**Hand-over after the visit to the pipework wholesaler**

Their customers install compressed air and water lines in aluminium, copper and brass tube. Saws leave chips in the line, and fitters now carry two or three cutters to cover the sizes. They want one hand-held pipe cutter, the kind that is swung round the tube and tightened a little at each lap. They would take 10,000 a year. It sells in the middle of the market: cost matters, but it has to last.

What it must do:

- Cut tube of 6 to 76 mm outside diameter, with walls up to 1 mm on the smallest and 2.5 mm from 16 mm up.
- Go from one size to any other in a few seconds.
- Advance 0.25 to 0.5 mm per quarter turn, and hold its setting between laps.
- Press on the tube with 1.5 kN for no more than 3 N m by hand. Normal cutting takes about 800 N, but people force their tools: 2 kN must not make it slip or bend for good.
- Open with no more than 30 N from the thumb, pressed where the thumb naturally lies, with the tool off the tube.
- Close the first score on itself within 0.2 mm.
- Cut off an old flare standing 1.5 mm proud, on 1 mm wall, and waste no more than 10 mm of tube.
- Take the burr out of the bore, with no second tool to carry. That edge must stay covered in the bag and must hold firm in use.
- Let the user change a worn cutting wheel on site without tools, with a spare carried in the cutter.

Closed, it goes into a bag pocket of 290 x 120 x 45 mm. The cutters they sell now weigh up to 840 g, and ours may not be heavier. It lives in vans and on wet, dusty building sites.

---

## What the tube sizes and the 2 kN decide

Three cases set the layout.

- **76 mm tube:** it sets the throat and the opening.
- **6 mm tube:** it must not fall between its supports, and the wheel must still get through its wall.
- **2 kN on the worst tube:** this loads the hook, pins, nut and screw.

Positions below are x from the feed axis and y from the frame's rear end, in mm.

## Choices at the limits

| Question | Taken | Alternative | Why it loses |
|---|---|---|---|
| What carries the tube | Two pairs of rollers | One pair | 18 mm rollers at x = ±23 leave a 28 mm gap, and a 6 mm tube drops through. 12 mm rollers at ±6.6 touch a 76 mm tube only 8.6° either side of the feed line, so it rocks |
| What moves | The wheel, on a slide 20 mm square | The rollers | Their carriage would be 2 x (23 + 9) = 64 mm wide |
| How it opens | Half nut that lifts off the screw | Plain nut | 85 mm at 1.5 mm a turn is 57 turns |
| Thread flank | 5° buttress | 30° flank of a common thread | 2000 x tan 30° = 1155 N would throw the half nut out |
| Body | Two halves, seam at mid-thickness | One casting | The nut's track and the roller pocket lie across any single direction of draw |

## Four rollers and an 85 mm stroke

The inner rollers, 12 mm across, stand at (±6.6, 186.5) and the outer ones, 18 mm across, at (±23, 177). Tubes change from the inner to the outer pair at 35 mm.

The near side of a 76 mm tube lies at y = 98.0, and that of a 6 mm tube at 177.4. The wheel's edge runs from 94 to 179. That leaves a 4 mm gap to the largest tube once it is seated, and 1.6 mm of reach into the smallest.

A 35 mm tube is the worst load. It bears on each outer roller at 60° to the feed, so each takes 2000 / (2 cos 60°) = 2 kN.

Each roller has a groove on one side of the cut. A flare's rim drops into it and ends within 8.5 mm of the cut. The groove is 2 mm deep on the inner rollers and 3 mm on the outer.

## A nut that lets go only when asked

The half nut slides square to the screw, in a track across the frame whose rear wall takes the feed force. An 8 N spring holds it in. At 2 kN the 5° flank spreads it with at most 2000 x tan 5° = 175 N, while friction on the track at 0.12 holds 240 N. Fourteen teeth share the load, about 143 N each.

The back flanks slope at 45°. Pushing the knob forward therefore lifts the nut, and the slide runs up to the tube without the button.

To draw the slide back, the thumb presses a rocker whose finger lifts the nut 2 mm. The teeth engage by 0.8 mm.

## Hand torque

At 1.5 kN and a greased friction of 0.12:

- lead: 1500 x 1.5 / 2π = 0.36 N m
- thread: 0.12 x 1500 x 4.55 mm = 0.82 N m
- thrust washer: 0.12 x 1500 x 6.6 mm = 1.19 N m

The sum is 2.4 N m. The lead angle is atan(1.5 / (π x 9.1)) = 3°, below the 6.8° friction angle, so the setting holds between laps.

## The hook and its pins

The hook is 38 mm thick and the neck 28 mm, with face walls of 3.8 and 2.5 mm and ribs inside. The roller pins are 4 mm, which leaves 2.5 mm of lip beside the outer ones where they enter the cheeks. Each outer pin sits 5 mm deep in the upper cheek and presses on it with 1000 / (4 x 5) = 50 MPa on average. With the load spread along its roller, the pin bends at 2000 x 24 / 8 / 6.28 mm³ = 955 MPa, which only a hardened pin takes. The outer pins are 35 mm long and the inner ones 32 mm.

## Wheel change and the folding blade

The wheel's pin is kept by a sprung ball, which overlaps the rim of its hole by 0.45 mm. A finger pushes the pin out. The cutting force is square to the pin and doesn't load the ball. The spare wheel sits on a post in the knob, under a snap cap.

The deburring blade swivels in a holder that folds into the frame's spine. A sprung pin locks the holder stowed and at 135° open. The pin's stem ends in a dimple, 0.5 mm below the hook's face, so a flat thing in the bag doesn't press it.

## Materials and processes at 10,000 a year

| Piece | Material | Process | What it asks |
|---|---|---|---|
| Frame halves | Aluminium A380, powder coated | Die cast; guide, track and holes machined | 3° draft, even walls, stock in the guide |
| Slide | Aluminium A380, nickel plated | Die cast sideways | Hollows that open to either side |
| Rollers | 100Cr6, nickel plated | Turned, hardened, ground | Stock in the bore |
| Wheels | 100Cr6, blackened | Turned, hardened, ground | A land on the edge until grinding |
| Wheel pin | 16MnCr5, nickel plated | Headed, drilled, case hardened, ground | Cross hole outside the hardened length |
| Feed screw | C45, zinc plated | Headed; thread turned | Relief where the thread starts, centre in the tip |
| Feed nut | 42CrMo4, blackened | Metal injection moulded, hardened, two faces ground | Teeth that draw from the mould |
| Knob | Aluminium A380, painted | Die cast; bore and socket turned | Flutes that draw along the axis |
| Cap, button, holder | Acetal | Injection moulded | Thin, even walls |
| Deburring blade | Tool steel O1 | Bent soft, hardened, ground | Wide bends |
| Lock pin | C10C, zinc plated | Cold headed | One head on a plain stem |
| Springs | Spring steel | Coiled | Closed ends |

Bought: roller and pivot pins, dowels, three M4 x 16 screws, thrust washer, two retaining clips and the ball plunger.

## Everything goes into the lower half

1. Press the knob on the screw, add the spare wheel, cap and washer, put the screw in the slide and clip it.
2. Fit the wheel, its pin and the plunger, then lay on the nut and its spring.
3. Clip the blade into its holder.
4. Put the dowels and pins in the lower half, then the rollers, grooves upward.
5. Lay in the slide group, button, deburrer, lock pin and its spring.
6. Close with the upper half and drive the screws from below, so no screw shows on the upper face.

## Check against the brief

| Target | Verdict |
|---|---|
| 6 to 76 mm | Met: the wheel reaches both, and the way in past the outer roller is √(23² + 93²) - 10 - 9 = 76.8 mm |
| Walls 1 and 2.5 mm | Met: 1.6 mm of reach at 6 mm; the wheel stands 3 mm beyond the slide's nose |
| Size change in seconds | To be tested; one press and one pull, or one push |
| 0.25 to 0.5 mm per quarter turn | Met: 0.375 mm |
| Setting holds | Met by the lead angle |
| 1.5 kN at 3 N m | Met if greased: 2.4 N m at friction 0.12. At 0.15 it is 2.9 before the drag of guide and gib, which is to be worked out. A dry screw misses it |
| 2 kN without slip or set | To be tested. The hook's peak is estimated at 150 MPa against a yield of 160; if it takes a set, the hook must be thickened where the peak lies |
| Thumb force 30 N | To be tested: with the 14.5 N found below, 14.5 N x 10 / 10.8 = 13 N plus the pivot's friction at the button's middle. Missed within 4.8 mm of the pivot, where 14.5 N x 10 / 4.8 reaches 30 N; that is the button's last 1.2 mm |
| Score closes in 0.2 mm | Missed by the sum below: up to 2.4 mm |
| Flare, 10 mm wasted | Met: 8.5 mm |
| Burr, covered and locked edge | Locked both ways. Cover missed: stowed, the edge lies about 5 mm deep in a slot that stays open outward, within a fingertip's reach. A flap on the frame must close the slot. The smallest bore is to be tested |
| Wheel change, spare | Met: a finger overcomes the ball's 3 N spring, and the cap over the spare lets go at about 15 N |
| 290 x 120 x 45 mm | Met: 259 x 105 x 40 mm |
| 840 g | Not shown yet: estimated at 770 g, without the flap and the gib |
| Wet, dusty sites | To be tested; the blackened wheels and nut and the bare blade, pins and springs need oil. Nothing seals the guide and the greased thread from dust; whether they need a wiper is to be settled |
| Middle price, has to last | Not costed; that must be done before release. Wear of wheel, thread and guide is to be tested |

Misses with their remedies, and what stays open:

- **Score:** 0.1 mm of play each side lets the slide roll 0.1 / 10 rad = 0.6°. If nothing takes that up, a lap of a 76 mm tube drifts 2.4 mm. A sprung gib must press the slide flat on one side of the guide. Its place and its force are to be worked out: at 800 N the thrust washer drags with 0.12 x 800 x 6.6 mm = 0.63 N m, and with 10 mm from the slide's middle to its edge that takes 63 N. The first cuts must show that it holds against the thrust washer's drag and still lets the slide run, and that the score then closes in 0.2 mm, as the wheel and rollers have play of their own.
- **Outer pins:** the lip beside them is only 0.6 of the pin's diameter. The tube pushes the pins away from that edge, but the press fit stretches the lower hole by 0.02 / 4 = 0.5%, and A380 yields at 160 / 71000 = 0.2%. Fit and lip must be worked out anew.
- **Button:** it gets heavier toward its pivot, and its finger pulls 9.5 mm beside the spring, so the nut binds in its 12 mm of track. A 16 N spring would ask 28 N of the finger, and so 30 N of a thumb 9.3 mm from the pivot. The 8 N spring reaches 11.7 N with the nut lifted, and the binding adds 2 x 0.12 x 14.5 N x 9.5 / 12 = 2.8 N. That makes 14.5 N x 10 / 6 = 24 N even 6 mm from the pivot; that the nut still snaps into the thread is to be tested. The pad must end at least 1.2 mm farther from the pivot, to keep the thumb off the part that misses 30 N. With the wheel tight on a tube, the knob is backed off first.
- **Mass:** with a zinc slide the tool would weigh 880 g, and the hook has no stress to spare, so its walls can't be thinned to save the 40 g. The slide is cast in A380 instead, which saves 27.2 cm³ x 4 g/cm³ = 109 g. At 2 kN the wheel's pin presses on each cheek of its fork with 1000 / (4 x 3.9) = 64 MPa on average. The fork's strength and the slide's wear in the guide are to be tested, and the whole tool weighed, as the flap and the gib use up part of the 70 g to spare.

## An open blade slot and a wandering score

The flap and the gib aren't in the model below. The blade swings out through the mouth of its slot, so the flap needs a hinge and a spring of its own, room for both in the frame's wall, and a way clear of the holder over its 135°. Flap and gib both hold up release, the flap first, because the edge can cut the hand that grips the frame.

design.py (build123d, millimetres) builds the pieces and their assembly, and ends with product, the parts list, where each made piece names the folder of its shop programs. Its other words: bodies: what moves as one, the first standing still; joins: how the copies of a body hold; joints: a tree, each at 0 in the pose drawn; after: joints that move first; holds_by: the pair that keeps a setting, or hand, or load; stops: copies that meet at the end of a range; loops: pins that close a linkage; couples: gears, screws, belts and cables; springs: their two ends; order: each copy with the way it comes from, and how far; show: about six seconds of the product at work; stands: false if it is held, hung or bolted down; comes_out: pulls right out; along: threaded on before the wire is fixed; yearly: how many are made in a year; spec: the ratings, loads, sizes and flows of such a product; tolerances: datums, sizes and fits that matter, by piece. Part 1 of 2:

FILE: design.py
"""Quick-adjust tube cutter for 6 to 76 mm tube. The feed axis is Y; the frame's seam is z = 0 and its rear end y = 0."""
import math
from functools import cache
from itertools import accumulate

from build123d import *


# Frame. A row is a point of the outline at the seam, then the point where its rounded edge meets the flat face.
HOOK_H, NECK_H, HOOK_WALL, NECK_WALL, DRAFT = 19, 14, 3.8, 2.5, 3
HOOK = [(11, 80.5, 22, 92), (24, 83, 25, 93), (37, 88.5, 33.5, 97.5), (50, 97.5, 43, 104.5), (62, 110, 52, 115), (70, 124, 58, 126.5),
        (73, 140, 60, 138.5), (71.5, 156, 59, 153), (65, 173.5, 54, 167.5), (53.5, 188.5, 45.5, 180.5), (38.5, 199.5, 34, 191),
        (22, 205, 20.5, 197.5), (3, 205.5, 3, 199), (-13, 203, -12, 197.5), (-24, 199.5, -22.5, 195), (-30, 194.5, -26, 192.5),
        (-31.5, 186, -27.5, 186), (-31, 178, -27.5, 178.5), (-28.5, 172, -26, 174.5), (-23.5, 170, -23.5, 173.5),
        (-18.5, 172.5, -21, 175), (-15, 176.5, -17.5, 179), (-10.5, 179.4, -12, 182), (-5, 181, -5.5, 183.8),
        (0, 183.4, 0, 186.2), (5, 181, 5.5, 183.8), (10.5, 179.4, 12, 182), (15, 176.5, 17.5, 179), (19.5, 173, 21.5, 176),
        (27, 169.5, 29, 172.5), (34.5, 162.5, 37.5, 164.5), (40, 152, 43.5, 153), (42.5, 138, 46, 138), (41, 123.5, 44.5, 122.5),
        (36, 111, 39, 109), (27.5, 101, 30, 98), (19, 94.5, 24, 93.8), (9, 85, 21.8, 92.4)]
NECK = [(-17, -10, -13, -8), (-18.5, 0, -14, 0), (-20, 10, -15, 10), (-22, 24, -16.5, 24), (-23.5, 40, -17.5, 40),
        (-25, 52, -18.5, 51), (-24.5, 62, -18.5, 60), (-21, 69, -17, 66), (-15, 73.5, -13, 70.5), (-7.5, 77, -6, 74),
        (2, 82, 3.5, 79), (12.5, 89.5, 14.5, 86.5), (22, 94, 23.5, 91), (34, 102, 35, 99), (44, 116, 45, 111),
        (55, 122, 49, 114), (61.5, 116, 49.5, 112), (58, 104, 46.5, 105), (52.5, 91, 41.5, 94), (43.5, 69.5, 32.5, 73),
        (34.5, 48, 24, 51.5), (28, 31, 18, 34), (23.5, 17, 14, 19), (21, 3, 12, 4), (20, -10, 11.5, -8)]
CREASE_AT, CREASE_R = (29, 87), 2  # the hook's shoulder blends into the neck
LABEL_Y, LABEL_L, LABEL_W, LABEL_DEPTH = 36, 43, 12, 0.5
# The rooms inside the frame
HOOK_ROOM = [(27, 91, 30, 95), (36, 94.5, 34.5, 98.5), (46.5, 102.5, 42.5, 105.5), (56.5, 112, 50.5, 115), (66, 125, 58, 126.5), (69.5, 140, 60, 138.5),
             (68, 155.5, 59, 153), (62.5, 172, 54, 167.5), (51.5, 186.5, 45.5, 180.5), (37, 197, 34, 191), (21.5, 201.5, 20.5, 197.5),
             (3, 201.3, 3, 199), (-13, 199.5, -12, 197.3), (-23, 196.5, -22, 194), (-27.5, 191, -25, 190.5), (-22, 183, -21, 185),
             (0, 188, 0, 190), (20, 181, 21, 183), (31, 171, 32.5, 172.5), (38, 164.5, 40, 166), (44, 153, 46.5, 153.5),
             (46.5, 138, 49, 138), (45, 122.5, 47.5, 122), (40.2, 109.5, 42, 108.5), (33, 100.5, 34, 99.5), (26.5, 94, 29.5, 95.5)]
NECK_ROOM = [(-13.5, -12, -11.5, -10), (-14, 0, -12.5, 0), (-16.5, 10, -14, 10), (-19, 24, -16, 24), (-20.5, 40, -17.5, 40),
             (-22, 52, -18.5, 51), (-21.5, 61, -18.5, 60), (-19, 67, -16.5, 65), (-13.5, 70.5, -12.5, 68.5), (-6, 74, -5, 72),
             (3.5, 79, 4.5, 77), (14.5, 86.5, 16, 84.5), (28, 97, 29.5, 95), (39, 108, 41, 106.5), (47, 120, 47, 114.5),
             (55, 121, 49, 114.5), (57, 114, 49.5, 112), (53, 105, 45.5, 105), (48.5, 92.5, 41, 94), (41, 70.5, 32.5, 73),
             (32, 49, 24, 51.5), (25.5, 32, 18, 34), (21, 17.5, 14, 19), (18.5, 3, 11.5, 4), (17.5, -12, 11, -10)]
ROLLER_POCKET = [(-40, 160), (17, 160), (33.5, 172), (33.5, 187.3), (17, 187.3), (12, 193.8), (-12, 193.8), (-17, 187.3), (-40, 187.3)]
SCREWS = [(-15, 59.5), (25, 79.5), (26, 193.5)]  # three M4 screws from below
SCREW_L, SCREW_SEATS, THREAD_L, DRILLED_PAST = 16, (8, 8, 3), 10, 1.3
TAP_DEPTHS = [SCREW_L - seat + 2 for seat in SCREW_SEATS]
UPPER_BOSS_D, LOWER_BOSS_D = 9, 12
PIN_D, PIN_SEAT, PIN_HOLE = 4, 3.98, 4.05  # hardened ISO 8734 roller pins, pressed in the lower half, a slip fit in the upper; 2.5 of lip stays beside them
PIVOT_D, PIVOT_L, PIVOT_HOLE, PIN_END_PLAY = 4, 14, 4.1, 0.2  # ISO 2338 pins of button and deburrer, trapped in blind holes
DOWELS, DOWEL_D, DOWEL_L = [(19, 36), (54, 158)], 4, 14  # they set the halves to each other, and so the rollers square
DOWEL_DEPTH, PILOT_D, DOWEL_SLIP, REAMED_SHORT = DOWEL_L / 2 + PIN_END_PLAY, 3.8, 4.03, 0.8
HOOK_RIB_AT = (56, 127)

# Rollers
ROLLER_L, ROLLER_BORE, CHEEK = 23.5, PIN_D + 0.1, 12
INNER_PIN_L, OUTER_PIN_L, OUTER_PIN_TOP = 32, 35, 17  # the outer pins bear most; the inner holes stay blind, as the hook is weakest there
INNER_D, INNER_NECK, INNER_AT = 12, 8, (6.6, 186.5)
OUTER_D, OUTER_NECK, OUTER_AT = 18, 12, (23, 177)
FLANGE_Z, NECK_Z, CONE_Z, ROOT_R = 8.5, 5.75, 2.5, 0.6
ROLLERS = [(side * x, y) for x, y in (INNER_AT, OUTER_AT) for side in (-1, 1)]

# Slide, drawn fully forward
STROKE, GUIDE_PLAY, GUIDE_STOCK, GUIDE_END = 85, 0.1, 0.25, 92
SLIDE_X0, SLIDE_X1, SLIDE_H, SLIDE_REAR, SLIDE_FRONT, SLIDE_PARTING = -7, 13, 10, -0.5, 152, 3
NOSE_H, NOSE_X1, NOSE_FRONT, FORK_W, FORK_ROOT = 7, 8.5, 176, 6.1, 158
REAR_WALL, CLIP_ROOM_R, CHANNEL_H, CHANNEL_END, TROUGH_D, WEB_X, BRIDGE_Y = 4.5, 7.5, 7.5, 140, 11, 7.8, 144
LUG_Y, LUG_L, LUG_OUT, LUG_H, HEEL_Y, HEEL_OUT, HEEL_H = 145, 4, 3, 3.7, 4.6, 2.2, 7
WHEEL_Y, WHEEL_D, WHEEL_HUB_D, WHEEL_W, WHEEL_DISC, WHEEL_BEVEL_D = 169, 20, 8, 6, 2.6, 13
WHEEL_BORE, WHEEL_PIN_D, WHEEL_PIN_TOP, PIN_HEAD_D, PIN_HEAD_H = 4, 3.96, 11, 6.5, 2  # the pin's head
PLUNGER_D, PLUNGER_SEAT, PLUNGER_L, PLUNGER_Z, PLUNGER_FACE = 2.5, 2.47, 3, 8.5, 1.75
BALL_D, BALL_OUT = 2, 0.7  # its ball overlaps the slide's cheek by 0.45 and keeps the pin in until a finger pushes it out

# Feed screw, greased, from the face of its collar. The buttress thread's steep flank carries the feed and hardly spreads the nut
SCREW_D, PITCH, SCREW_BORE, WASHER_T = 10, 1.5, 10.2, 2
COLLAR_Y = SLIDE_REAR - WASHER_T
COLLAR_D, COLLAR_T, SPIGOT_D, SPIGOT_END = 16, 3, 10.02, -17  # the spigot's rolled knurl stands 0.15 proud and bites into the knob
THREAD_FROM, THREAD_TO, RELIEF_W, TIP_D, TIP_END, CENTRE_D = 34, 141.5, 3, 8, 152, 3
CORE_D, ROOT_W, LOAD_FLANK, BACK_FLANK = 8.2, 0.3, 5, 45  # 10 x 1.5 buttress, right-handed
CLIP_Z, CLIP_GROOVE_D, CLIP_GROOVE_W = 7.5, 7, 1  # DIN 6799 7

# Knob, from its front face, and cap, from its outer face
KNOB_Y, KNOB_L, KNOB_R, RIM_CHAMFER, RIM_STOCK, FLUTES, FLUTE_END = -3, 46.5, 19.8, 0.6, 0.4, 8, -37.5
KNOB_SIDE = [(13.5, -1.5), (16.1, -12), (18.5, -27)]
KNOB_BORE, KNOB_BORE_END, SOCKET_D, SOCKET_Z, GROOVE_D, GROOVE_Z, GROOVE_W = 10, -17, 33.6, -39, 35, -39.2, 1.5
SPARE_Z = -41  # the shoulder that carries the spare wheel
CAP_Y, CAP_D, CAP_TOP, CAP_WALL = -53.3, 33.4, 1.5, 1.3
CAP_L = KNOB_Y + SOCKET_Z - CAP_Y
ARM_W, SLIT_W, SLIT_Z, BARB, BARB_RAMP = 3.5, 1.3, 4, 0.5, 30  # two snap arms, which let go at about 15 N
DISH_D, DISH_DEPTH, SCALLOP_AT, SCALLOP_R, CAP_TURN = 18, 1.5, 13.8, 40, 45

# Feed nut. It slides straight off the screw, in a track across the frame whose rear wall takes the feed force
NUT_Y0, NUT_Y1, NUT_FACE, NUT_BACK, NUT_T, NUT_LIFT = 33, 54, -2.4, -17, 13, 2
NUT_CREST_R, NUT_EASE = 4.2, 1  # crests and back flanks are eased to a larger radius, so that a push on the knob skips the thread
TRACK_END, TRACK_PLAY, TRACK_H, TRACK_R = -21, 0.05, 6.7, 2
NUT_SPRING, NUT_SPRING_Y = dict(wire=0.6, outer=6, active_coils=5, free_length=17, fitted_length=12), 46.5
NUT_SEAT_X = TRACK_END + NUT_SPRING["fitted_length"]

# Release button, from its pivot
BUTTON_AT, BUTTON_TOP, BUTTON_Y0, BUTTON_Y1, BUTTON_T, BUTTON_RIBS, BUTTON_STEP = (-13.5, 27), -11.8, -18, -3.6, 8.4, 4, 0.9
ROCKER_T, ROCKER_R, FINGER_L, FINGER_R = 6, 4, 10, 1.8  # its finger draws the nut out by a notch
STOP_WALL, PAD_ROOM = 2.6, 2  # the pad's rear end stops on the guide wall; its front end swings clear of the pivot's boss
RELEASE = math.degrees(math.asin(NUT_LIFT / FINGER_L))

# Deburrer, from its pivot: X runs along the spine toward the knob, Y points out of it
HOLDER_AT, SPINE, SWING = (52.7, 105), 247, 135
HUB_R, HOLDER_T, TAIL_L, TAIL_OUT = 12, 7, 17, 5.5
SLOT_L, SLOT_H, NICK_L, NICK_H = 63.5, 3.7, 10.5, 5.5
TAIL_IN, SLEEVE_END, BLADE_X, BLADE_Y = -7.3, 38, 7, -2.5  # the blade swivels in a sleeve deep in the slot
BLADE_D, SHANK_L, CRANK_R, CRANK, RISE_L, BOW_R, BOW, TIP_L = 3.2, 42.3, 8, 35, 1, 5, 60, 1  # the bow stows in the slot's nick at any swivel
BLADE_PLAY = 0.25  # running fit of the hardened shank in the moulded sleeve
EDGE_AT, BEVEL = 0.5, 35  # the edge is in the hollow of the bow and trails 2.4 off the shank's axis
BLADE_GROOVE_X, BLADE_GROOVE_D, BLADE_GROOVE_W, WINDOW_W = 6, 2.3, 0.8, 6.6  # DIN 6799 2.3

# Lock pin. Its head lies in a notch of the hub, stowed or open; its stem is pressed from the lower face to free it
LOCK, LOCK_R, LOCK_D, LOCK_STEM_D, LOCK_Z0, LOCK_Z1, LOCK_END, LOCK_TRAVEL, LOCK_PLAY = -50, 14.2, 8, 4, 1, 8, -18.5, 3, 0.1
LOCK_SPRING = dict(wire=0.5, outer=4.6, active_coils=5, free_length=10.5, fitted_length=8)
LOCK_SEAT_Z = LOCK_Z1 + LOCK_TRAVEL - LOCK_SPRING["fitted_length"]

SPINE_PLACE = Location((*HOLDER_AT, 0), SPINE)
LOCK_AT = tuple((SPINE_PLACE * Rot(0, 0, LOCK) * Pos(LOCK_R, 0)).position)[:2]
UP = (Align.CENTER, Align.CENTER, Align.MIN)


def tan(degrees):
    return math.tan(math.radians(degrees))


def rectangle(u0, u1, v0, v1):
    return [(u0, v0), (u1, v0), (u1, v1), (u0, v1)]


def prism(points, height, taper=0, plane=Plane.XY, corner=0, grow=0, root=0):
    """An outline drawn from a plane with draft; a negative taper widens it. corner rounds the outline, root the edges on the plane."""
    with BuildPart(mode=Mode.PRIVATE) as part:
        with BuildSketch(plane) as outline:
            Polygon(*points, align=None)
            if corner:
                fillet(outline.vertices(), corner)
            if grow:
                offset(amount=grow)
        extrude(amount=abs(height), dir=plane.z_dir * math.copysign(1, height), taper=taper)
        if root:
            fillet(part.faces().sort_by(Axis(plane.origin, plane.z_dir * height))[0].edges(), root)
    return part.part


def turned(points):
    """A profile of (radius, z) turned about Z."""
    with BuildPart(mode=Mode.PRIVATE) as part:
        with BuildSketch(Plane.XZ):
            Polygon(*points, align=None)
        revolve(axis=Axis.Z)
    return part.part


def cone(d, z0, z1, taper):
    """A drafted boss or pin, d across at z0."""
    return turned([(0, z0), (d / 2, z0), (d / 2 - abs(z1 - z0) * tan(taper), z1), (0, z1)])


def shell_form(rows, height):
    """A smooth form on the seam plane: a drafted wall, a rounded edge of changing size, and a flat face."""
    turns = [math.radians(a) for a in range(6, 91, 14)]
    sections = []
    for x, y, xt, yt in rows:
        foot, inward = Vector(x, y), Vector(xt - x, yt - y)
        rise = min(1.3 * inward.length, height - 2)
        knee = inward.normalized() * (height - rise) * tan(DRAFT)
        sections.append([foot] + [foot + inward - (inward - knee) * math.cos(t) / math.cos(turns[0])
                                  + Vector(0, 0, height - rise * (1 - math.sin(t)) / (1 - math.sin(turns[0]))) for t in turns])
    way = [0, *accumulate(math.dist(a[:2], b[:2]) for a, b in zip(rows, rows[1:]))]
    rings = [Wire([Edge.make_spline(list(p), parameters=way), Edge.make_line(p[-1], p[0])]) for p in zip(*sections)]
    sides = Shell.make_loft(rings[:2]).faces() + Shell.make_loft(rings[1:]).faces()
    return Solid(Shell([Face(rings[0]), *sides, Face(rings[-1])])).fix()


@cache
def frame_skin():
    """The outside of a frame half."""
    with BuildPart(mode=Mode.PRIVATE) as skin:
        add(shell_form(NECK, NECK_H))
        split(bisect_by=Plane.XZ.rotated((-DRAFT, 0, 0)), keep=Keep.BOTTOM)
        fillet([e for e in skin.faces().sort_by(Axis.Y)[0].edges() if e.center().Z > 1], 1)
        add(shell_form(HOOK, HOOK_H))
        fillet(skin.edges().sort_by_distance((*CREASE_AT, NECK_H))[0], CREASE_R)
    return skin.part


def frame_hollow(boss_d):
    """What the core leaves empty in a frame half: rooms less ribs and bosses, and the openings at the seam."""
    rib = lambda points, z=0, **more: prism(points, HOOK_H - z, -DRAFT, Plane.XY.offset(z), **more)
    window = lambda points, height: prism(points, height, 4)
    tie = boss_d / 2 - 3
    left, right, back = SLIDE_X0 - GUIDE_PLAY, SLIDE_X1 + GUIDE_PLAY, TAIL_IN - 0.22
    with BuildPart(mode=Mode.PRIVATE) as hollow:
        add([shell_form(NECK_ROOM, NECK_H - NECK_WALL), shell_form(HOOK_ROOM, HOOK_H - HOOK_WALL)])
        add([rib(rectangle(-25, 25, HEEL_Y, HEEL_Y + 2.7)), rib(rectangle(right - 2, 25, HEEL_Y + 1, HEEL_Y + 7)),  # forward stop
             rib(rectangle(left - 2.4, left + 2, NUT_Y1, 78)), rib(rectangle(right - 2.2, right + 2.4, HEEL_Y + 2, 90)),  # guide walls
             rib(rectangle(SLIDE_PARTING - 3, SLIDE_PARTING + 3, HEEL_Y + 1, 82), SLIDE_H - 1),  # guide rail
             rib(rectangle(-26, left + 2, NUT_Y0 - 3, NUT_Y0 + GUIDE_STOCK)), rib(rectangle(left - STOP_WALL, left + 2, HEEL_Y + 1, NUT_Y0)),  # nut track, button stop
             rib(rectangle(-26, left + 2, NUT_Y1 - GUIDE_STOCK, SCREWS[0][1] + boss_d / 2 - 0.5)), rib(rectangle(-26, TRACK_END + GUIDE_STOCK, NUT_Y0, NUT_Y1)),
             rib(rectangle(-26, left + 2, (NUT_Y0 + NUT_Y1) / 2 - 1.5, (NUT_Y0 + NUT_Y1) / 2 + 1.5), TRACK_H),
             Pos(SCREWS[1]) * rib(rectangle(-11, 0, -1.2, 1.2)), Pos(SCREWS[1]) * Rot(0, 0, SPINE) * rib(rectangle(1 - boss_d / 2, boss_d / 2 - 1, 0, 7)),
             Pos(SCREWS[2]) * Rot(0, 0, -15) * rib(rectangle(-tie, tie, 0, 12)),
             rib(ROLLER_POCKET, corner=4, grow=2.2),
             Pos(HOOK_RIB_AT) * Rot(0, 0, -12) * rib(rectangle(-15, 15, -1.2, 1.2)),  # two ribs keep the hook's section in shape
             Pos(DOWELS[1]) * Rot(0, 0, 20) * rib(rectangle(-16, 16, -1.2, 1.2)),
             Pos(DOWELS[0]) * rib(rectangle(0, 10, -2, 2)), *[Pos(at) * cone(8, 0, HOOK_H, -DRAFT) for at in DOWELS],
             Pos(BUTTON_AT) * rib(rectangle(-12, 5, -4.5, 4), ROCKER_T / 2 + 0.2),
             SPINE_PLACE * rib(rectangle(HUB_R + 2, SLOT_L + 3, back - 2.2, back + 0.5)),
             SPINE_PLACE * rib(rectangle(SLOT_L + 0.5, SLOT_L + 2.8, back - 6, 12)),
             Pos(LOCK_AT) * cone(LOCK_D + 5, SLOT_H - 0.5, HOOK_H, -DRAFT), SPINE_PLACE * cone(8, SLOT_H - 0.5, HOOK_H, -DRAFT),
             *[Pos(at) * cone(boss_d, 0, HOOK_H, -DRAFT) for at in SCREWS]], mode=Mode.SUBTRACT)
        add([prism(ROLLER_POCKET, CHEEK, DRAFT, corner=4),
             prism(rectangle(left + GUIDE_STOCK, right - GUIDE_STOCK, 1, GUIDE_END + 1), SLIDE_H + GUIDE_PLAY - GUIDE_STOCK, DRAFT),
             window(rectangle(SLIDE_X0 - LUG_OUT - 0.7, 0, LUG_Y - STROKE - 0.3, 85), LUG_H + 0.5),
             window(rectangle(left - 0.8, 0, 1, HEEL_Y + 5), 4),  # lets the screw's clip pass
             Pos(BUTTON_AT) * window(rectangle(-15, PAD_ROOM, BUTTON_Y0 - 2.4, BUTTON_Y1 + 0.8), BUTTON_T / 2 + 0.3),
             Pos(BUTTON_AT) * window([(-4.6, -5), (4.6, -5), (4.6, 1.5), (2.9, 7), (-4.6, 7)], ROCKER_T / 2 + 0.2),
             SPINE_PLACE * cone(2 * HUB_R + 1.2, 0, SLOT_H, 4), SPINE_PLACE * window(rectangle(0, SLOT_L - 2, back, 15), SLOT_H),
             SPINE_PLACE * Rot(0, 0, SWING) * window(rectangle(0, 25, -15, TAIL_OUT + 0.22), SLOT_H),
             SPINE_PLACE * window(rectangle(SLOT_L - NICK_L, SLOT_L - 0.5, back + 1, 15), NICK_H),
             Pos(LOCK_AT) * cone(LOCK_D + 1.6, 0, SLOT_H, 4), Pos(LOCK_AT) * cone(LOCK_D - 0.4, SLOT_H - 1, LOCK_Z1 + LOCK_TRAVEL - 0.3, DRAFT),
             Pos(BUTTON_AT) * cone(PIVOT_D - 0.3, 2, NECK_H - NECK_WALL, DRAFT)])
    return hollow.part


def label_panel():
    with BuildPart(mode=Mode.PRIVATE) as panel:
        with BuildSketch(Plane.XY.offset(NECK_H - LABEL_DEPTH)):
            with Locations((0, LABEL_Y)):
                SlotOverall(LABEL_L, LABEL_W, rotation=90)
        extrude(amount=1, taper=-45)
    return panel.part


def lower_pockets():
    """Cored counterbores and clearance holes of the lower half, and the dimple for a fingertip round the lock pin"""
    dimple = Pos(LOCK_AT) * cone(8, -LOCK_END - LOCK_TRAVEL, HOOK_H + 1, -35)
    return [dimple, *[Pos(at) * (cone(4.5, 0, seat, -4) + cone(7.6, seat, HOOK_H + 1, -4)) for at, seat in zip(SCREWS, SCREW_SEATS)]]


def tap_lead():
    """In the hook the thread starts below a cored lead"""
    return Pos(SCREWS[2]) * cone(5.2, 0, TAP_DEPTHS[2] - THREAD_L, 4)

def frame_half(boss_d, dowel_hole, holes):
    """A casting with its guide and the nut's track milled, its pin holes drilled and its dowel holes reamed."""
    pivots = [(at, PIVOT_HOLE, PIVOT_L / 2 + PIN_END_PLAY) for at in (BUTTON_AT, HOLDER_AT)]
    with BuildPart(mode=Mode.PRIVATE) as half:
        add(frame_skin())
        add(frame_hollow(boss_d), mode=Mode.SUBTRACT)
        add(prism(rectangle(SLIDE_X0 - GUIDE_PLAY, SLIDE_X1 + GUIDE_PLAY, -5, GUIDE_END), SLIDE_H + GUIDE_PLAY), mode=Mode.SUBTRACT)
        add(prism(rectangle(TRACK_END, 0, NUT_Y0 - TRACK_PLAY, NUT_Y1 + TRACK_PLAY), TRACK_H, corner=TRACK_R), mode=Mode.SUBTRACT)
        add([Pos(at) * cone(d, 0, depth, 0) for at, d, depth in pivots + holes], mode=Mode.SUBTRACT)
        with Locations(DOWELS):
            Cylinder(dowel_hole / 2, DOWEL_DEPTH, align=UP, mode=Mode.SUBTRACT)
            Cylinder(PILOT_D / 2, DOWEL_DEPTH + REAMED_SHORT, align=UP, mode=Mode.SUBTRACT)
    return half.part

def make_upper_frame():
    holes = [(LOCK_AT, LOCK_D + LOCK_PLAY, LOCK_Z1 + LOCK_TRAVEL), *[(at, PIN_HOLE, INNER_PIN_L / 2 + PIN_END_PLAY) for at in ROLLERS[:2]],
             *[(at, PIN_HOLE, OUTER_PIN_TOP + PIN_END_PLAY) for at in ROLLERS[2:]]]
    with BuildPart() as frame:
        add(frame_half(UPPER_BOSS_D, DOWEL_SLIP, holes))
        add([label_panel(), tap_lead()], mode=Mode.SUBTRACT)
        for at, depth in zip(SCREWS, TAP_DEPTHS):
            with Locations(at):
                Cylinder(2, depth, align=UP, mode=Mode.SUBTRACT)
                Cylinder(1.65, depth + DRILLED_PAST, align=UP, mode=Mode.SUBTRACT)
    return frame.part


def make_lower_frame():
    holes = [(LOCK_AT, LOCK_STEM_D + LOCK_PLAY, HOOK_H + 1), *[(at, PIN_SEAT, HOOK_H + 1) for at in ROLLERS[2:]],
             *[(at, d, INNER_PIN_L / 2 + past) for at in ROLLERS[:2] for d, past in ((PIN_SEAT, 0), (PILOT_D, REAMED_SHORT))]]
    with BuildPart() as frame:
        add(frame_half(LOWER_BOSS_D, DOWEL_D, holes))
        add(lower_pockets(), mode=Mode.SUBTRACT)
        mirror(about=Plane.XY, mode=Mode.REPLACE)
    return frame.part


def make_roller(d, neck_d):
    with BuildPart() as roller:
        Cylinder(d / 2, ROLLER_L)
        chamfer(roller.edges().filter_by(GeomType.CIRCLE), 0.4)
        with BuildSketch(Plane.XZ) as groove:
            Polygon((d / 2, FLANGE_Z), (neck_d / 2, FLANGE_Z), (neck_d / 2, NECK_Z), (d / 2, CONE_Z), align=None)
            fillet(groove.vertices().group_by(Axis.X)[0].sort_by(Axis.Y)[-1], ROOT_R)
        revolve(axis=Axis.Z, mode=Mode.SUBTRACT)
        Hole(ROLLER_BORE / 2)
    return roller.part


def make_inner_roller():
    return make_roller(INNER_D, INNER_NECK)


def make_outer_roller():
    return make_roller(OUTER_D, OUTER_NECK)


def slide_cores():
    """The slide's hollows, drawn to the open side and to the closed side"""
    def core(x, reach, y0, y1, h, draft=2, root=0):
        return prism(rectangle(y0, y1, -h, h), reach, -draft, Plane.YZ.offset(x), root=root)

    tip = TIP_D / 2 + 0.1
    clip_room = core(CLIP_ROOM_R, -16, REAR_WALL, REAR_WALL + 4, CLIP_ROOM_R - 0.2)
    trough = Rot(-90, 0, 0) * cone(TROUGH_D, REAR_WALL + 3, CHANNEL_END - 0.5, 0)
    open_side = [core(SLIDE_PARTING, -11, REAR_WALL + 2, CHANNEL_END, CHANNEL_H + 0.1, root=0.7), trough,
                 core(tip, -12, CHANNEL_END - 2, BRIDGE_Y, tip, 3)]
    closed_side = core(WEB_X, 7, REAR_WALL + 7, SLIDE_FRONT - 3, CHANNEL_H + 0.3, root=0.7)
    return clip_room + open_side, closed_side + core(-tip, 18, BRIDGE_Y, FORK_ROOT - 2.5, tip - 0.1)


def slide_casting():
    """The slide as it leaves the die, with stock on its rear face and in the fork."""
    parting = Plane.YZ.offset(SLIDE_PARTING)
    half = [(SLIDE_REAR - 0.5, SLIDE_H), (SLIDE_FRONT, SLIDE_H), (SLIDE_FRONT, NOSE_H), (NOSE_FRONT + 2, NOSE_H),
            (NOSE_FRONT + 2, FORK_W / 2 - 0.5), (FORK_ROOT + 0.5, FORK_W / 2 - 0.5)]
    with BuildPart(mode=Mode.PRIVATE) as slide:
        add([prism(half + [(y, -z) for y, z in half[::-1]], way * 11, 1, parting) for way in (1, -1)])
        with BuildSketch() as plan:
            Polygon((SLIDE_X0, -5), (SLIDE_X1, -5), (SLIDE_X1, SLIDE_FRONT - 1.5), (SLIDE_X1 - 1.5, SLIDE_FRONT + 0.5), (NOSE_X1, 164),
                    (NOSE_X1, NOSE_FRONT - 0.2), (SLIDE_PARTING, NOSE_FRONT), (SLIDE_X0, NOSE_FRONT - 0.3), align=None)
            fillet([v for v in plan.vertices() if v.Y > WHEEL_Y and v.X != SLIDE_PARTING], 5)
        extrude(amount=SLIDE_H + 1, both=True, mode=Mode.INTERSECT)
        add(prism(rectangle(LUG_Y, LUG_Y + LUG_L, -LUG_H, LUG_H), -LUG_OUT, 2, Plane.YZ.offset(SLIDE_X0), corner=1))
        ends = HEEL_Y - HEEL_H * tan(DRAFT)  # the heel lies flat on the drafted stop of both frame halves
        heel = [(SLIDE_REAR - 0.3, -HEEL_H), (ends, -HEEL_H), (HEEL_Y, 0), (ends, HEEL_H), (SLIDE_REAR - 0.3, HEEL_H)]
        add(prism(heel, HEEL_OUT, 2, Plane.YZ.offset(SLIDE_X1), corner=0.8))
        add(slide_cores(), mode=Mode.SUBTRACT)
    return slide.part


def make_slide():
    with BuildPart() as slide:
        add(slide_casting())
        split(bisect_by=Plane.XZ.offset(-SLIDE_REAR), keep=Keep.BOTTOM)
        add(prism(rectangle(-20, 20, FORK_ROOT, NOSE_FRONT + 1), FORK_W, plane=Plane.XY.offset(-FORK_W / 2)), mode=Mode.SUBTRACT)
        add(Rot(-90, 0, 0) * cone(SCREW_BORE, -2, REAR_WALL + 1, 0), mode=Mode.SUBTRACT)
        with Locations((0, WHEEL_Y)):
            Hole(WHEEL_BORE / 2)
    return slide.part


def make_cutting_wheel():
    with BuildPart() as wheel:
        with BuildSketch(Plane.XZ) as half:
            Polygon((0, 0), (WHEEL_D / 2, 0), (WHEEL_BEVEL_D / 2, WHEEL_DISC / 2), (WHEEL_HUB_D / 2, WHEEL_DISC / 2),
                    (WHEEL_HUB_D / 2, WHEEL_W / 2), (0, WHEEL_W / 2), align=None)
            fillet(half.vertices().sort_by_distance((WHEEL_HUB_D / 2, WHEEL_DISC / 2))[0], ROOT_R)
        revolve(axis=Axis.Z)
        mirror(about=Plane.XY)
        Hole(WHEEL_BORE / 2)
    return wheel.part


def make_wheel_pin():
    r, foot = WHEEL_PIN_D / 2, -NOSE_H - PIN_HEAD_H
    with BuildPart() as pin:
        add(turned([(0, foot), (PIN_HEAD_D / 2 - 0.4, foot), (PIN_HEAD_D / 2, foot + 0.4), (PIN_HEAD_D / 2, -NOSE_H), (r, -NOSE_H),
                    (r, WHEEL_PIN_TOP - 0.6), (r - 0.4, WHEEL_PIN_TOP), (0, WHEEL_PIN_TOP)]))
        with Locations((0, 0, PLUNGER_Z)):
            Cylinder(PLUNGER_SEAT / 2, PIN_HEAD_D, rotation=(0, 90, 0), mode=Mode.SUBTRACT)
    return pin.part


def make_plunger():
    """The bought plunger's body, from its face."""
    r, bore = PLUNGER_D / 2, BALL_D / 2 + 0.01
    return turned([(0, -PLUNGER_L), (r, -PLUNGER_L), (r, -0.3), (bore, -0.05), (bore, -BALL_D), (0, -BALL_D)])


def thread(z0, z1, foot, start=0, ease=0):
    """Turns of a buttress section along Z. On the core its load flank begins at start and its back flank at foot; ease widens its radius."""
    core, high = CORE_D / 2 + ease, (SCREW_D - CORE_D) / 2 + 0.05
    with BuildPart(mode=Mode.PRIVATE) as turn:
        with BuildLine():
            Helix(PITCH, PITCH, core)
        with BuildSketch(Plane.XZ):
            Polygon((core, start), (core + high, start + high * tan(LOAD_FLANK)), (core + high, foot - high * tan(BACK_FLANK)), (core, foot), align=None)
        sweep(is_frenet=True)
    return [Pos(ease, 0, k * PITCH) * turn.part for k in range(math.floor(z0 / PITCH) - 1, math.ceil(z1 / PITCH) + 1)]


def screw_blank():
    """The outline of the headed blank, with a centre in its tip."""
    r, tip = SCREW_D / 2, TIP_D / 2
    return [(0, SPIGOT_END), (SPIGOT_D / 2 - 0.6, SPIGOT_END), (SPIGOT_D / 2, SPIGOT_END + 1), (SPIGOT_D / 2, -COLLAR_T),
            (COLLAR_D / 2, -COLLAR_T), (COLLAR_D / 2, 0), (r, 0), (r, THREAD_TO - 1), (tip, THREAD_TO), (tip, TIP_END - 1),
            (tip - 0.6, TIP_END), (CENTRE_D / 2, TIP_END), (0, TIP_END - CENTRE_D / 2 / tan(30))]


def make_feed_screw():
    with BuildPart() as screw:
        add(turned(screw_blank()))
        add(turned(rectangle(CLIP_GROOVE_D / 2, SCREW_D, CLIP_Z, CLIP_Z + CLIP_GROOVE_W)), mode=Mode.SUBTRACT)
        add(turned(rectangle(TIP_D / 2, SCREW_D, THREAD_FROM - RELIEF_W, THREAD_FROM)), mode=Mode.SUBTRACT)
        add(thread(THREAD_FROM + PITCH, THREAD_TO, -ROOT_W), mode=Mode.SUBTRACT)
    return screw.part


def knob_outside():
    """The fluted grip as cast, with stock on its rim."""
    rim = -KNOB_L - RIM_STOCK
    with BuildPart(mode=Mode.PRIVATE) as flute:
        for z, floor, width in ((1, 13.2, 4), (FLUTE_END, 15, 3.5)):
            with BuildSketch(Plane.XY.offset(z)) as section:
                Polygon((-width, floor), (width, floor), (width + 3.2, floor + 7), (-width - 3.2, floor + 7), align=None)
                fillet(section.vertices().group_by(Axis.Y)[0], 1)
        loft()
    with BuildPart(mode=Mode.PRIVATE) as panel:
        add(prism([(-6.4, -15), (-5.7, rim - 1), (5.7, rim - 1), (6.4, -15)], 25, plane=Plane.XZ.offset(-25)))
        add(cone(2 * KNOB_R - 1.4, -KNOB_L - 2, 0, 2), mode=Mode.SUBTRACT)
    with BuildPart(mode=Mode.PRIVATE) as grip:
        with BuildSketch(Plane.XZ):
            with BuildLine():
                side = Spline(*KNOB_SIDE, (KNOB_R, rim), tangents=[(0.3, -1), (0.03, -1)])
                TangentArc(side @ 0, (11.5, 0), tangent=-(side % 0))
                Polyline((11.5, 0), (0, 0), (0, rim), side @ 1)
            make_face()
        revolve(axis=Axis.Z)
        with PolarLocations(0, FLUTES):
            add(flute.part + panel.part, mode=Mode.SUBTRACT)
        add(cone(COLLAR_D + 1, COLLAR_Y - COLLAR_T - KNOB_Y, 1, -5), mode=Mode.SUBTRACT)
    return grip.part


def knob_room():
    """The cored inside, with the boss for the screw and the post for the spare wheel"""
    return turned([(0, SPARE_Z - 5), (1.7, SPARE_Z - 5), (1.9, SPARE_Z), (2.7, SPARE_Z), (3.3, KNOB_BORE_END - 3),
                   (6, KNOB_BORE_END - 2), (7.2, KNOB_BORE_END), (7.8, -7.8), (8.5, -7), (10.3, -7), (11, -7.8), (12.7, SOCKET_Z),
                   (SOCKET_D / 2 - 0.7, SOCKET_Z), (SOCKET_D / 2 - 0.25, -KNOB_L), (SOCKET_D / 2 - 0.2, -KNOB_L - 1), (0, -KNOB_L - 1)])


def make_knob():
    r = SOCKET_D / 2
    with BuildPart() as knob:
        add(knob_outside())
        add(knob_room(), mode=Mode.SUBTRACT)
        split(bisect_by=Plane.XY.offset(-KNOB_L))
        add(cone(KNOB_BORE, KNOB_BORE_END, 0, 0), mode=Mode.SUBTRACT)
        add(turned([(13, SOCKET_Z), (r, SOCKET_Z), (r, 0.4 - KNOB_L), (r + 0.4, -KNOB_L), (13, -KNOB_L)]), mode=Mode.SUBTRACT)
        add(turned(rectangle(13, GROOVE_D / 2, GROOVE_Z - GROOVE_W, GROOVE_Z)), mode=Mode.SUBTRACT)  # snap groove
        add(turned([(KNOB_R - RIM_CHAMFER, -KNOB_L), (KNOB_R + 1, -KNOB_L), (KNOB_R + 1, RIM_CHAMFER + 1 - KNOB_L)]), mode=Mode.SUBTRACT)
    return knob.part


CAP_PARTING, DISH_R = CAP_L - 0.9, (DISH_D ** 2 / 4 + DISH_DEPTH ** 2) / (2 * DISH_DEPTH)


def cap_outside():
    r, crest = CAP_D / 2, CAP_D / 2 + BARB
    with BuildPart(mode=Mode.PRIVATE) as cap:
        add(turned([(0, 0), (r - CAP_PARTING * tan(DRAFT), 0), (r, CAP_PARTING), (r - 0.3, CAP_L), (0, CAP_L)]))
        fillet(cap.edges().sort_by(Axis.Z)[0], 1.2)
        with PolarLocations(SCALLOP_AT + SCALLOP_R, 2, CAP_TURN):
            add(turned([(0, 0), (SCALLOP_R + 0.4, 0), (SCALLOP_R, CAP_PARTING), (SCALLOP_R + 0.1, CAP_L), (0, CAP_L)]), mode=Mode.SUBTRACT)
        barb = turned([(crest - 1, CAP_PARTING - 0.1 - 1 / tan(BARB_RAMP)), (crest, CAP_PARTING - 0.1), (crest, CAP_PARTING), (r, CAP_L), (crest - 1, CAP_L)])
        add(barb & prism(rectangle(-ARM_W / 2 + 0.3, ARM_W / 2 - 0.3, -CAP_D, CAP_D), CAP_L), rotation=(0, 0, CAP_TURN))
        with Locations((0, 0, DISH_DEPTH - DISH_R)):
            Sphere(DISH_R, rotation=(90, 0, 0), mode=Mode.SUBTRACT)
    return cap.part


def make_end_cap():
    with BuildPart(mode=Mode.PRIVATE) as room:
        add(cone(CAP_D - 2 * CAP_WALL + 0.1, CAP_L, CAP_TOP, DRAFT))
        with PolarLocations(SCALLOP_AT + SCALLOP_R, 2, CAP_TURN):
            add(cone(2 * (SCALLOP_R + CAP_WALL), CAP_L, 0, -2), mode=Mode.SUBTRACT)
        with Locations((0, 0, DISH_DEPTH - DISH_R)):
            Sphere(DISH_R + CAP_TOP, rotation=(90, 0, 0), mode=Mode.SUBTRACT)
    with BuildPart() as cap:
        add(cap_outside())
        add(room.part, mode=Mode.SUBTRACT)
        for x in (-ARM_W / 2 - SLIT_W / 2, ARM_W / 2 + SLIT_W / 2):  # slits that free the two snap arms
            slit = prism(rectangle(x - SLIT_W / 2, x + SLIT_W / 2, -CAP_D, CAP_D), CAP_L, -1, Plane.XY.offset(SLIT_Z))
            add(slit, rotation=(0, 0, CAP_TURN), mode=Mode.SUBTRACT)
    return cap.part


def nut_block(stock):
    """The nut's outside, with stock on the two faces that run in the track."""
    return prism(rectangle(NUT_Y0 - stock, NUT_Y1 + stock, -NUT_T / 2, NUT_T / 2), NUT_BACK - NUT_FACE, 0.5, Plane.YZ.offset(NUT_FACE))


def nut_thread():
    """The room that the screw takes in the nut."""
    z0, z1, foot = NUT_Y0 - COLLAR_Y, NUT_Y1 - COLLAR_Y, PITCH - ROOT_W
    with BuildPart(mode=Mode.PRIVATE) as room:
        add(Pos(NUT_EASE, 0) * cone(2 * (NUT_CREST_R + NUT_EASE), z0 - 4, z1 + 4, 0))
        add(thread(z0, z1, foot, -0.01))
        add(Pos(-0.03, 0) * turn for turn in thread(z0, z1, foot + 0.02, 0.08, NUT_EASE))
    return Pos(0, COLLAR_Y) * Rot(-90, 0, 0) * room.part


def nut_notch():
    """It takes the button's finger, with a mouth wide enough for its swing."""
    outer, inner, neck, floor = -FINGER_R, FINGER_R + 0.2, FINGER_L - 1, FINGER_L + FINGER_R + 0.7
    outline = [(outer - 1, -4), (inner + 5.5, -4), (inner, neck), (inner, floor), (outer, floor), (outer, neck)]
    return Pos(BUTTON_AT) * prism(outline, 2 * NUT_T, plane=Plane.XY.offset(-NUT_T), corner=1)


def nut_pocket():
    """It cores the nut out, and holds the spring on a spigot."""
    seat = Plane.YZ.offset(NUT_SEAT_X)
    pocket = prism(rectangle(NUT_SPRING_Y - 5, NUT_SPRING_Y + 5, -3.6, 3.6), NUT_BACK - NUT_SEAT_X - 1, -0.5, seat, corner=2)
    return pocket - seat * Pos(NUT_SPRING_Y, 0) * cone(4.4, 0, -4, 3)


def make_feed_nut():
    with BuildPart() as nut:
        add(nut_block(0.25))
        add(prism(rectangle(TRACK_END, 0, NUT_Y0, NUT_Y1), 2 * NUT_T, plane=Plane.XY.offset(-NUT_T)), mode=Mode.INTERSECT)
        add([nut_notch(), nut_pocket(), nut_thread()], mode=Mode.SUBTRACT)
    return nut.part


def button_outside():
    step = (BUTTON_Y1 - BUTTON_Y0) / BUTTON_RIBS
    with BuildPart(mode=Mode.PRIVATE) as rocker:
        with BuildSketch():
            Circle(ROCKER_R)
            Polygon((-2.8, 0), (-2.8, -7), (0, -7), (2.8, -2), (2.8, 2), (FINGER_R - 0.2, FINGER_L - 1), (0.3 - FINGER_R, FINGER_L - 1), align=None)
            with Locations((0, FINGER_L)):
                Circle(FINGER_R)
        extrude(amount=ROCKER_T, both=True)
        add(Part() + [prism(rectangle(-10, 15, -ROCKER_T / 2, ROCKER_T / 2), way * 6, 1, Plane.YZ) for way in (1, -1)], mode=Mode.INTERSECT)
    with BuildPart(mode=Mode.PRIVATE) as button:
        with BuildSketch():
            with BuildLine():
                crests = [(BUTTON_TOP + k * BUTTON_STEP + 0.5, BUTTON_Y0 + k * step) for k in range(BUTTON_RIBS + 1)]
                crests[0] = (BUTTON_TOP, BUTTON_Y0)
                for a, b in zip(crests, crests[1:]):
                    SagittaArc(a, b, 0.5)
                Polyline(crests[-1], (0, BUTTON_Y1), (0, BUTTON_Y0), crests[0])
            make_face()
        extrude(amount=BUTTON_T, both=True)
        add(prism(rectangle(BUTTON_Y0 + 0.01, BUTTON_Y1 - 0.01, -BUTTON_T / 2, BUTTON_T / 2), -14, 1, Plane.YZ, corner=0.6), mode=Mode.INTERSECT)
        add(rocker.part)
    return button.part


def button_pocket():
    """It cores the button out from inside"""
    return prism(rectangle(BUTTON_Y0 + 2.2, -7.5, 2 - BUTTON_T / 2, BUTTON_T / 2 - 2), -7, 1, Plane.YZ, corner=1)


def make_release_button():
    with BuildPart() as button:
        add(button_outside())
        add(button_pocket(), mode=Mode.SUBTRACT)
        Hole(PIVOT_HOLE / 2 + 0.05)
    return button.part


def holder_bore():
    return Pos(0, BLADE_Y, 0) * Rot(0, 90, 0) * cone(BLADE_D + BLADE_PLAY, BLADE_X - 0.1, SLEEVE_END + 1, 0)


def make_deburrer_holder():
    top, clip = HOLDER_T / 2, BLADE_X + BLADE_GROOVE_X
    with BuildPart() as holder:
        add([cone(2 * HUB_R, 0, top, 1), prism(rectangle(0, TAIL_L, TAIL_IN, TAIL_OUT), top, 1, corner=1.5)])
        with PolarLocations(HUB_R + 0.2, 8, 38, 112):  # thumb ribs
            add(cone(2, 0, top, -1), mode=Mode.SUBTRACT)
        add([turned([(4.2, 1.3), (HUB_R - 3.4, 1.3), (HUB_R - 2.8, top), (4, top)]),
             prism(rectangle(6, 11, 0, TAIL_OUT - 2), top, -4, Plane.XY.offset(1.3), corner=1)], mode=Mode.SUBTRACT)
        add(prism(rectangle(2.5, SLEEVE_END, BLADE_Y - top, BLADE_Y + top), top, 1, corner=1))
        add(prism(rectangle(clip - 0.5, clip + 1.5, BLADE_Y - WINDOW_W / 2, BLADE_Y + WINDOW_W / 2), top, -1), mode=Mode.SUBTRACT)  # clip window
        mirror(about=Plane.XY)
        for angle in (LOCK, LOCK - SWING):  # the lock's notches
            add(Rot(0, 0, angle) * Pos(LOCK_R, 0) * cone(LOCK_D + 2 * LOCK_PLAY, LOCK_Z0, top, -1), mode=Mode.SUBTRACT)
        Hole(PIVOT_HOLE / 2 + 0.05)
        add(holder_bore(), mode=Mode.SUBTRACT)
    return holder.part

BOW_PLACE = Pos(SHANK_L, CRANK_R) * Rot(0, 0, CRANK) * Pos(RISE_L, -CRANK_R - BOW_R)  # the centre of the blade's bow


def make_deburring_blade():
    edge = BOW_R - EDGE_AT
    with BuildPart() as blade:
        with BuildLine():
            shank = Line((0, 0), (SHANK_L, 0))
            crank = JernArc(shank @ 1, shank % 1, CRANK_R, CRANK)
            rise = PolarLine(crank @ 1, RISE_L, CRANK)
            bow = JernArc(rise @ 1, rise % 1, BOW_R, -BOW)
            PolarLine(bow @ 1, TIP_L, CRANK - BOW)
        with BuildSketch(Plane.YZ):
            Circle(BLADE_D / 2)
        sweep()
        add(Rot(0, 90, 0) * turned(rectangle(BLADE_GROOVE_D / 2, BLADE_D, BLADE_GROOVE_X, BLADE_GROOVE_X + BLADE_GROOVE_W)), mode=Mode.SUBTRACT)
        add(BOW_PLACE * turned([(edge, 0), (edge + 3, 3 * tan(BEVEL)), (0, 3), (0, -3), (edge + 3, -3 * tan(BEVEL))]), mode=Mode.SUBTRACT)
    return blade.part

def lock_pin_outline():
    r, stem, cup = LOCK_D / 2, LOCK_STEM_D / 2, LOCK_SPRING["outer"] / 2 + 0.2
    return [(0, LOCK_END), (stem - 0.5, LOCK_END), (stem, LOCK_END + 0.5), (stem, LOCK_Z0), (r - 0.2, LOCK_Z0), (r, LOCK_Z0 + 0.2),
            (r, LOCK_Z1 - 0.6), (r - 0.4, LOCK_Z1), (cup, LOCK_Z1), (cup, LOCK_SEAT_Z), (0, LOCK_SEAT_Z)]


def make_lock_pin():
    with BuildPart() as pin:
        add(turned(lock_pin_outline()))
    return pin.part


def make_spring(wire, outer, fitted_length, **_):
    return turned(rectangle(outer / 2 - wire, outer / 2, 0, fitted_length))


def make_nut_spring():
    return make_spring(**NUT_SPRING)


def make_lock_spring():
    return make_spring(**LOCK_SPRING)


def make_dowel(d, length):
    with BuildPart() as dowel:
        Cylinder(d / 2, length, align=UP)
        chamfer(dowel.edges().filter_by(GeomType.CIRCLE), d / 10)
    return dowel.part


def make_e_clip(groove, outside, thickness):
    with BuildPart() as clip:
        with BuildSketch():
            Circle(outside / 2)
            Circle(groove / 2, mode=Mode.SUBTRACT)
            Rectangle(outside, 0.85 * groove, align=(Align.MIN, Align.CENTER), mode=Mode.SUBTRACT)
        extrude(amount=thickness)
    return clip.part


def make_frame_screw():
    with BuildPart() as screw:
        add(turned([(0, -SCREW_L), (1.55, -SCREW_L), (2, 0.5 - SCREW_L), (2, 0), (3.5, 0), (3.5, 3.6), (3.15, 4), (0, 4)]))
        with BuildSketch(Plane.XY.offset(4)):
            RegularPolygon(1.5, 6, major_radius=False)
        extrude(amount=-2.2, mode=Mode.SUBTRACT)
    return screw.part


SEAM_Z = HOOK_H
ON_FLOOR = Pos(0, 0, SEAM_Z)


def along_feed(y):
    return ON_FLOOR * Pos(0, y, 0) * Rot(-90, 0, 0)


def point(x, y, z=0, place=Location()):
    return list((ON_FLOOR * place * Pos(x, y, z)).position)


def heading(degrees):
    return [math.cos(math.radians(degrees)), math.sin(math.radians(degrees)), 0]


if __name__ == "__main__":
    inner, outer, wheel = make_inner_roller(), make_outer_roller(), make_cutting_wheel()
    inner_pin, outer_pin = make_dowel(PIN_D, INNER_PIN_L), make_dowel(PIN_D, OUTER_PIN_L)
    dowel, frame_screw = make_dowel(DOWEL_D, DOWEL_L), make_frame_screw()
    pivot = Pos(0, 0, -PIVOT_L / 2) * make_dowel(PIVOT_D, PIVOT_L)
    spine, lock, button = ON_FLOOR * SPINE_PLACE, ON_FLOOR * Pos(LOCK_AT), ON_FLOOR * Pos(BUTTON_AT)
    plunger = ON_FLOOR * Pos(PLUNGER_FACE, WHEEL_Y, PLUNGER_Z) * Rot(0, 90, 0)
    assembly = Compound(children=[
        ON_FLOOR * make_lower_frame(),  # Lower frame-1
        ON_FLOOR * make_upper_frame(),  # Upper frame-1
        *[ON_FLOOR * Pos(*at, -seat) * Rot(180, 0, 0) * frame_screw for at, seat in zip(SCREWS, SCREW_SEATS)],  # Frame screw
        *[ON_FLOOR * Pos(*at, -DOWEL_L / 2) * dowel for at in DOWELS],  # Dowel
        *[ON_FLOOR * Pos(*at, -INNER_PIN_L / 2) * inner_pin for at in ROLLERS[:2]],  # Inner roller pin
        *[ON_FLOOR * Pos(*at, OUTER_PIN_TOP - OUTER_PIN_L) * outer_pin for at in ROLLERS[2:]],  # Outer roller pin
        *[ON_FLOOR * Pos(at) * inner for at in ROLLERS[:2]],  # Inner roller
        *[ON_FLOOR * Pos(at) * outer for at in ROLLERS[2:]],  # Outer roller
        ON_FLOOR * make_slide(),  # Slide-1
        ON_FLOOR * Pos(0, WHEEL_Y) * wheel,  # Cutting wheel-1
        ON_FLOOR * Pos(0, WHEEL_Y) * make_wheel_pin(),  # Wheel pin-1
        plunger * make_plunger(),  # Plunger-1
        plunger * Pos(0, 0, BALL_OUT - BALL_D / 2) * Sphere(BALL_D / 2),  # Plunger ball-1
        along_feed(COLLAR_Y) * make_feed_screw(),  # Feed screw-1
        along_feed(COLLAR_Y) * turned(rectangle(5.25, 10, 0, WASHER_T)),  # Thrust washer-1
        along_feed(COLLAR_Y + CLIP_Z) * make_e_clip(CLIP_GROOVE_D, 14, 0.9),  # Screw clip-1
        along_feed(KNOB_Y) * make_knob(),  # Knob-1
        along_feed(KNOB_Y + SPARE_Z - WHEEL_W / 2) * wheel,  # Cutting wheel-2
        along_feed(CAP_Y) * make_end_cap(),  # End cap-1
        ON_FLOOR * make_feed_nut(),  # Feed nut-1
        button * make_release_button(),  # Release button-1
        button * pivot,  # Button pin-1
        ON_FLOOR * Pos(TRACK_END, NUT_SPRING_Y) * Rot(0, 90, 0) * make_nut_spring(),  # Nut spring-1
        spine * make_deburrer_holder(),  # Deburrer holder-1
        spine * pivot,  # Holder pin-1
        spine * Pos(BLADE_X, BLADE_Y) * make_deburring_blade(),  # Deburring blade-1
        spine * Pos(BLADE_X + BLADE_GROOVE_X + 0.1, BLADE_Y) * Rot(0, 90, 0) * make_e_clip(BLADE_GROOVE_D, 6, 0.6),  # Blade clip-1
        lock * make_lock_pin(),  # Lock pin-1
        lock * Pos(0, 0, LOCK_SEAT_Z) * make_lock_spring(),  # Lock spring-1
    ])

X, Y, Z = [1, 0, 0], [0, 1, 0], [0, 0, 1]
FEED_FORCE, FEED_DEGREES = 2000, STROKE / PITCH * 360
WEDGE = 60  # a 35 mm tube spreads the outer rollers most: it bears on each at this angle to the feed
ROLLER_NAMES = ["Inner roller-1", "Inner roller-2", "Outer roller-1", "Outer roller-2"]
PIN_NAMES = [name.replace("-", " pin-") for name in ROLLER_NAMES]
product = {
    "name": "Quick-adjust tube cutter, 6 to 76 mm",
    "yearly": 10000,
    "stands": False,  # a hand tool
    "pieces": {
        "Lower frame": {"folder": "lower_frame", "material": "aluminium A380", "finish": "#e02a24 paint"},  # powder coat
        "Upper frame": {"folder": "upper_frame", "material": "aluminium A380", "finish": "#e02a24 paint"},  # powder coat
        "Inner roller": {"folder": "inner_roller", "material": "bearing steel 100Cr6", "finish": "nickel"},
        "Outer roller": {"folder": "outer_roller", "material": "bearing steel 100Cr6", "finish": "nickel"},
        "Slide": {"folder": "slide", "material": "aluminium A380", "finish": "nickel"},
        "Cutting wheel": {"folder": "cutting_wheel", "material": "bearing steel 100Cr6", "finish": "blackened steel"},
        "Wheel pin": {"folder": "wheel_pin", "material": "case-hardening steel 16MnCr5", "finish": "nickel"},
        "Feed screw": {"folder": "feed_screw", "material": "steel C45", "finish": "zinc steel"},
        "Knob": {"folder": "knob", "material": "aluminium A380", "finish": "#24272b paint"},
        "End cap": {"folder": "end_cap", "material": "acetal (POM)", "finish": "#55565a plastic"},
        "Feed nut": {"folder": "feed_nut", "material": "alloy steel 42CrMo4", "finish": "blackened steel"},
        "Release button": {"folder": "release_button", "material": "acetal (POM)", "finish": "black plastic"},
        "Deburrer holder": {"folder": "deburrer_holder", "material": "acetal (POM)", "finish": "#2c2f33 plastic"},
        "Deburring blade": {"folder": "deburring_blade", "material": "tool steel O1", "finish": "steel"},
        "Nut spring": {"folder": "nut_spring", "material": "spring steel", "finish": "steel"},
        "Lock pin": {"folder": "lock_pin", "material": "cold-heading steel C10C", "finish": "zinc steel"},
        "Lock spring": {"folder": "lock_spring", "material": "spring steel", "finish": "steel"},
        "Frame screw": {"bought": "ISO4762 M4x16"},
        "Dowel": {"bought": "ISO2338 4x14"},
        "Inner roller pin": {"bought": "hardened pin ISO 8734 4 x 32", "material": "bearing steel 100Cr6", "finish": "steel", "grams": 3.1},
        "Outer roller pin": {"bought": "hardened pin ISO 8734 4 x 35", "material": "bearing steel 100Cr6", "finish": "steel", "grams": 3.4},
        "Button pin": {"bought": "ISO2338 4x14"},
        "Holder pin": {"bought": "ISO2338 4x14"},
        "Thrust washer": {"bought": "ISO7089 M10"},
        "Screw clip": {"bought": "DIN6799 7"},
        "Blade clip": {"bought": "DIN6799 2.3"},
        "Plunger": {"bought": "press-in spring ball plunger 2.5 x 3, 3 N", "material": "stainless steel 303", "finish": "steel", "grams": 0.05},
        "Plunger ball": {"bought": "press-in spring ball plunger 2.5 x 3, 3 N", "material": "stainless steel 420", "finish": "steel", "grams": 0.03},
    },
    "bodies": {
        "frame": ["Lower frame-1", "Upper frame-1"],
        "slide": ["Slide-1", "Thrust washer-1"],  # the washer is free to turn
        "pin": ["Wheel pin-1", "Plunger-1"],
        "knob": ["Feed screw-1", "Screw clip-1", "Knob-1", "End cap-1", "Cutting wheel-2"],  # the spare lies loose on its post
        "wheel": ["Cutting wheel-1"],
        "nut": ["Feed nut-1"],
        "button": ["Release button-1"],
        "holder": ["Deburrer holder-1"],
        "blade": ["Deburring blade-1", "Blade clip-1"],
        "lock": ["Lock pin-1"],
        "ball": ["Plunger ball-1"],
        **{f"roller {k}": [name] for k, name in enumerate(ROLLER_NAMES, 1)},
    },
    "joins": [["Knob-1", "Feed screw-1", "press"], ["End cap-1", "Knob-1", "snap"], ["Plunger-1", "Wheel pin-1", "press"],
              *[[name, "Lower frame-1", "press"] for name in PIN_NAMES]],
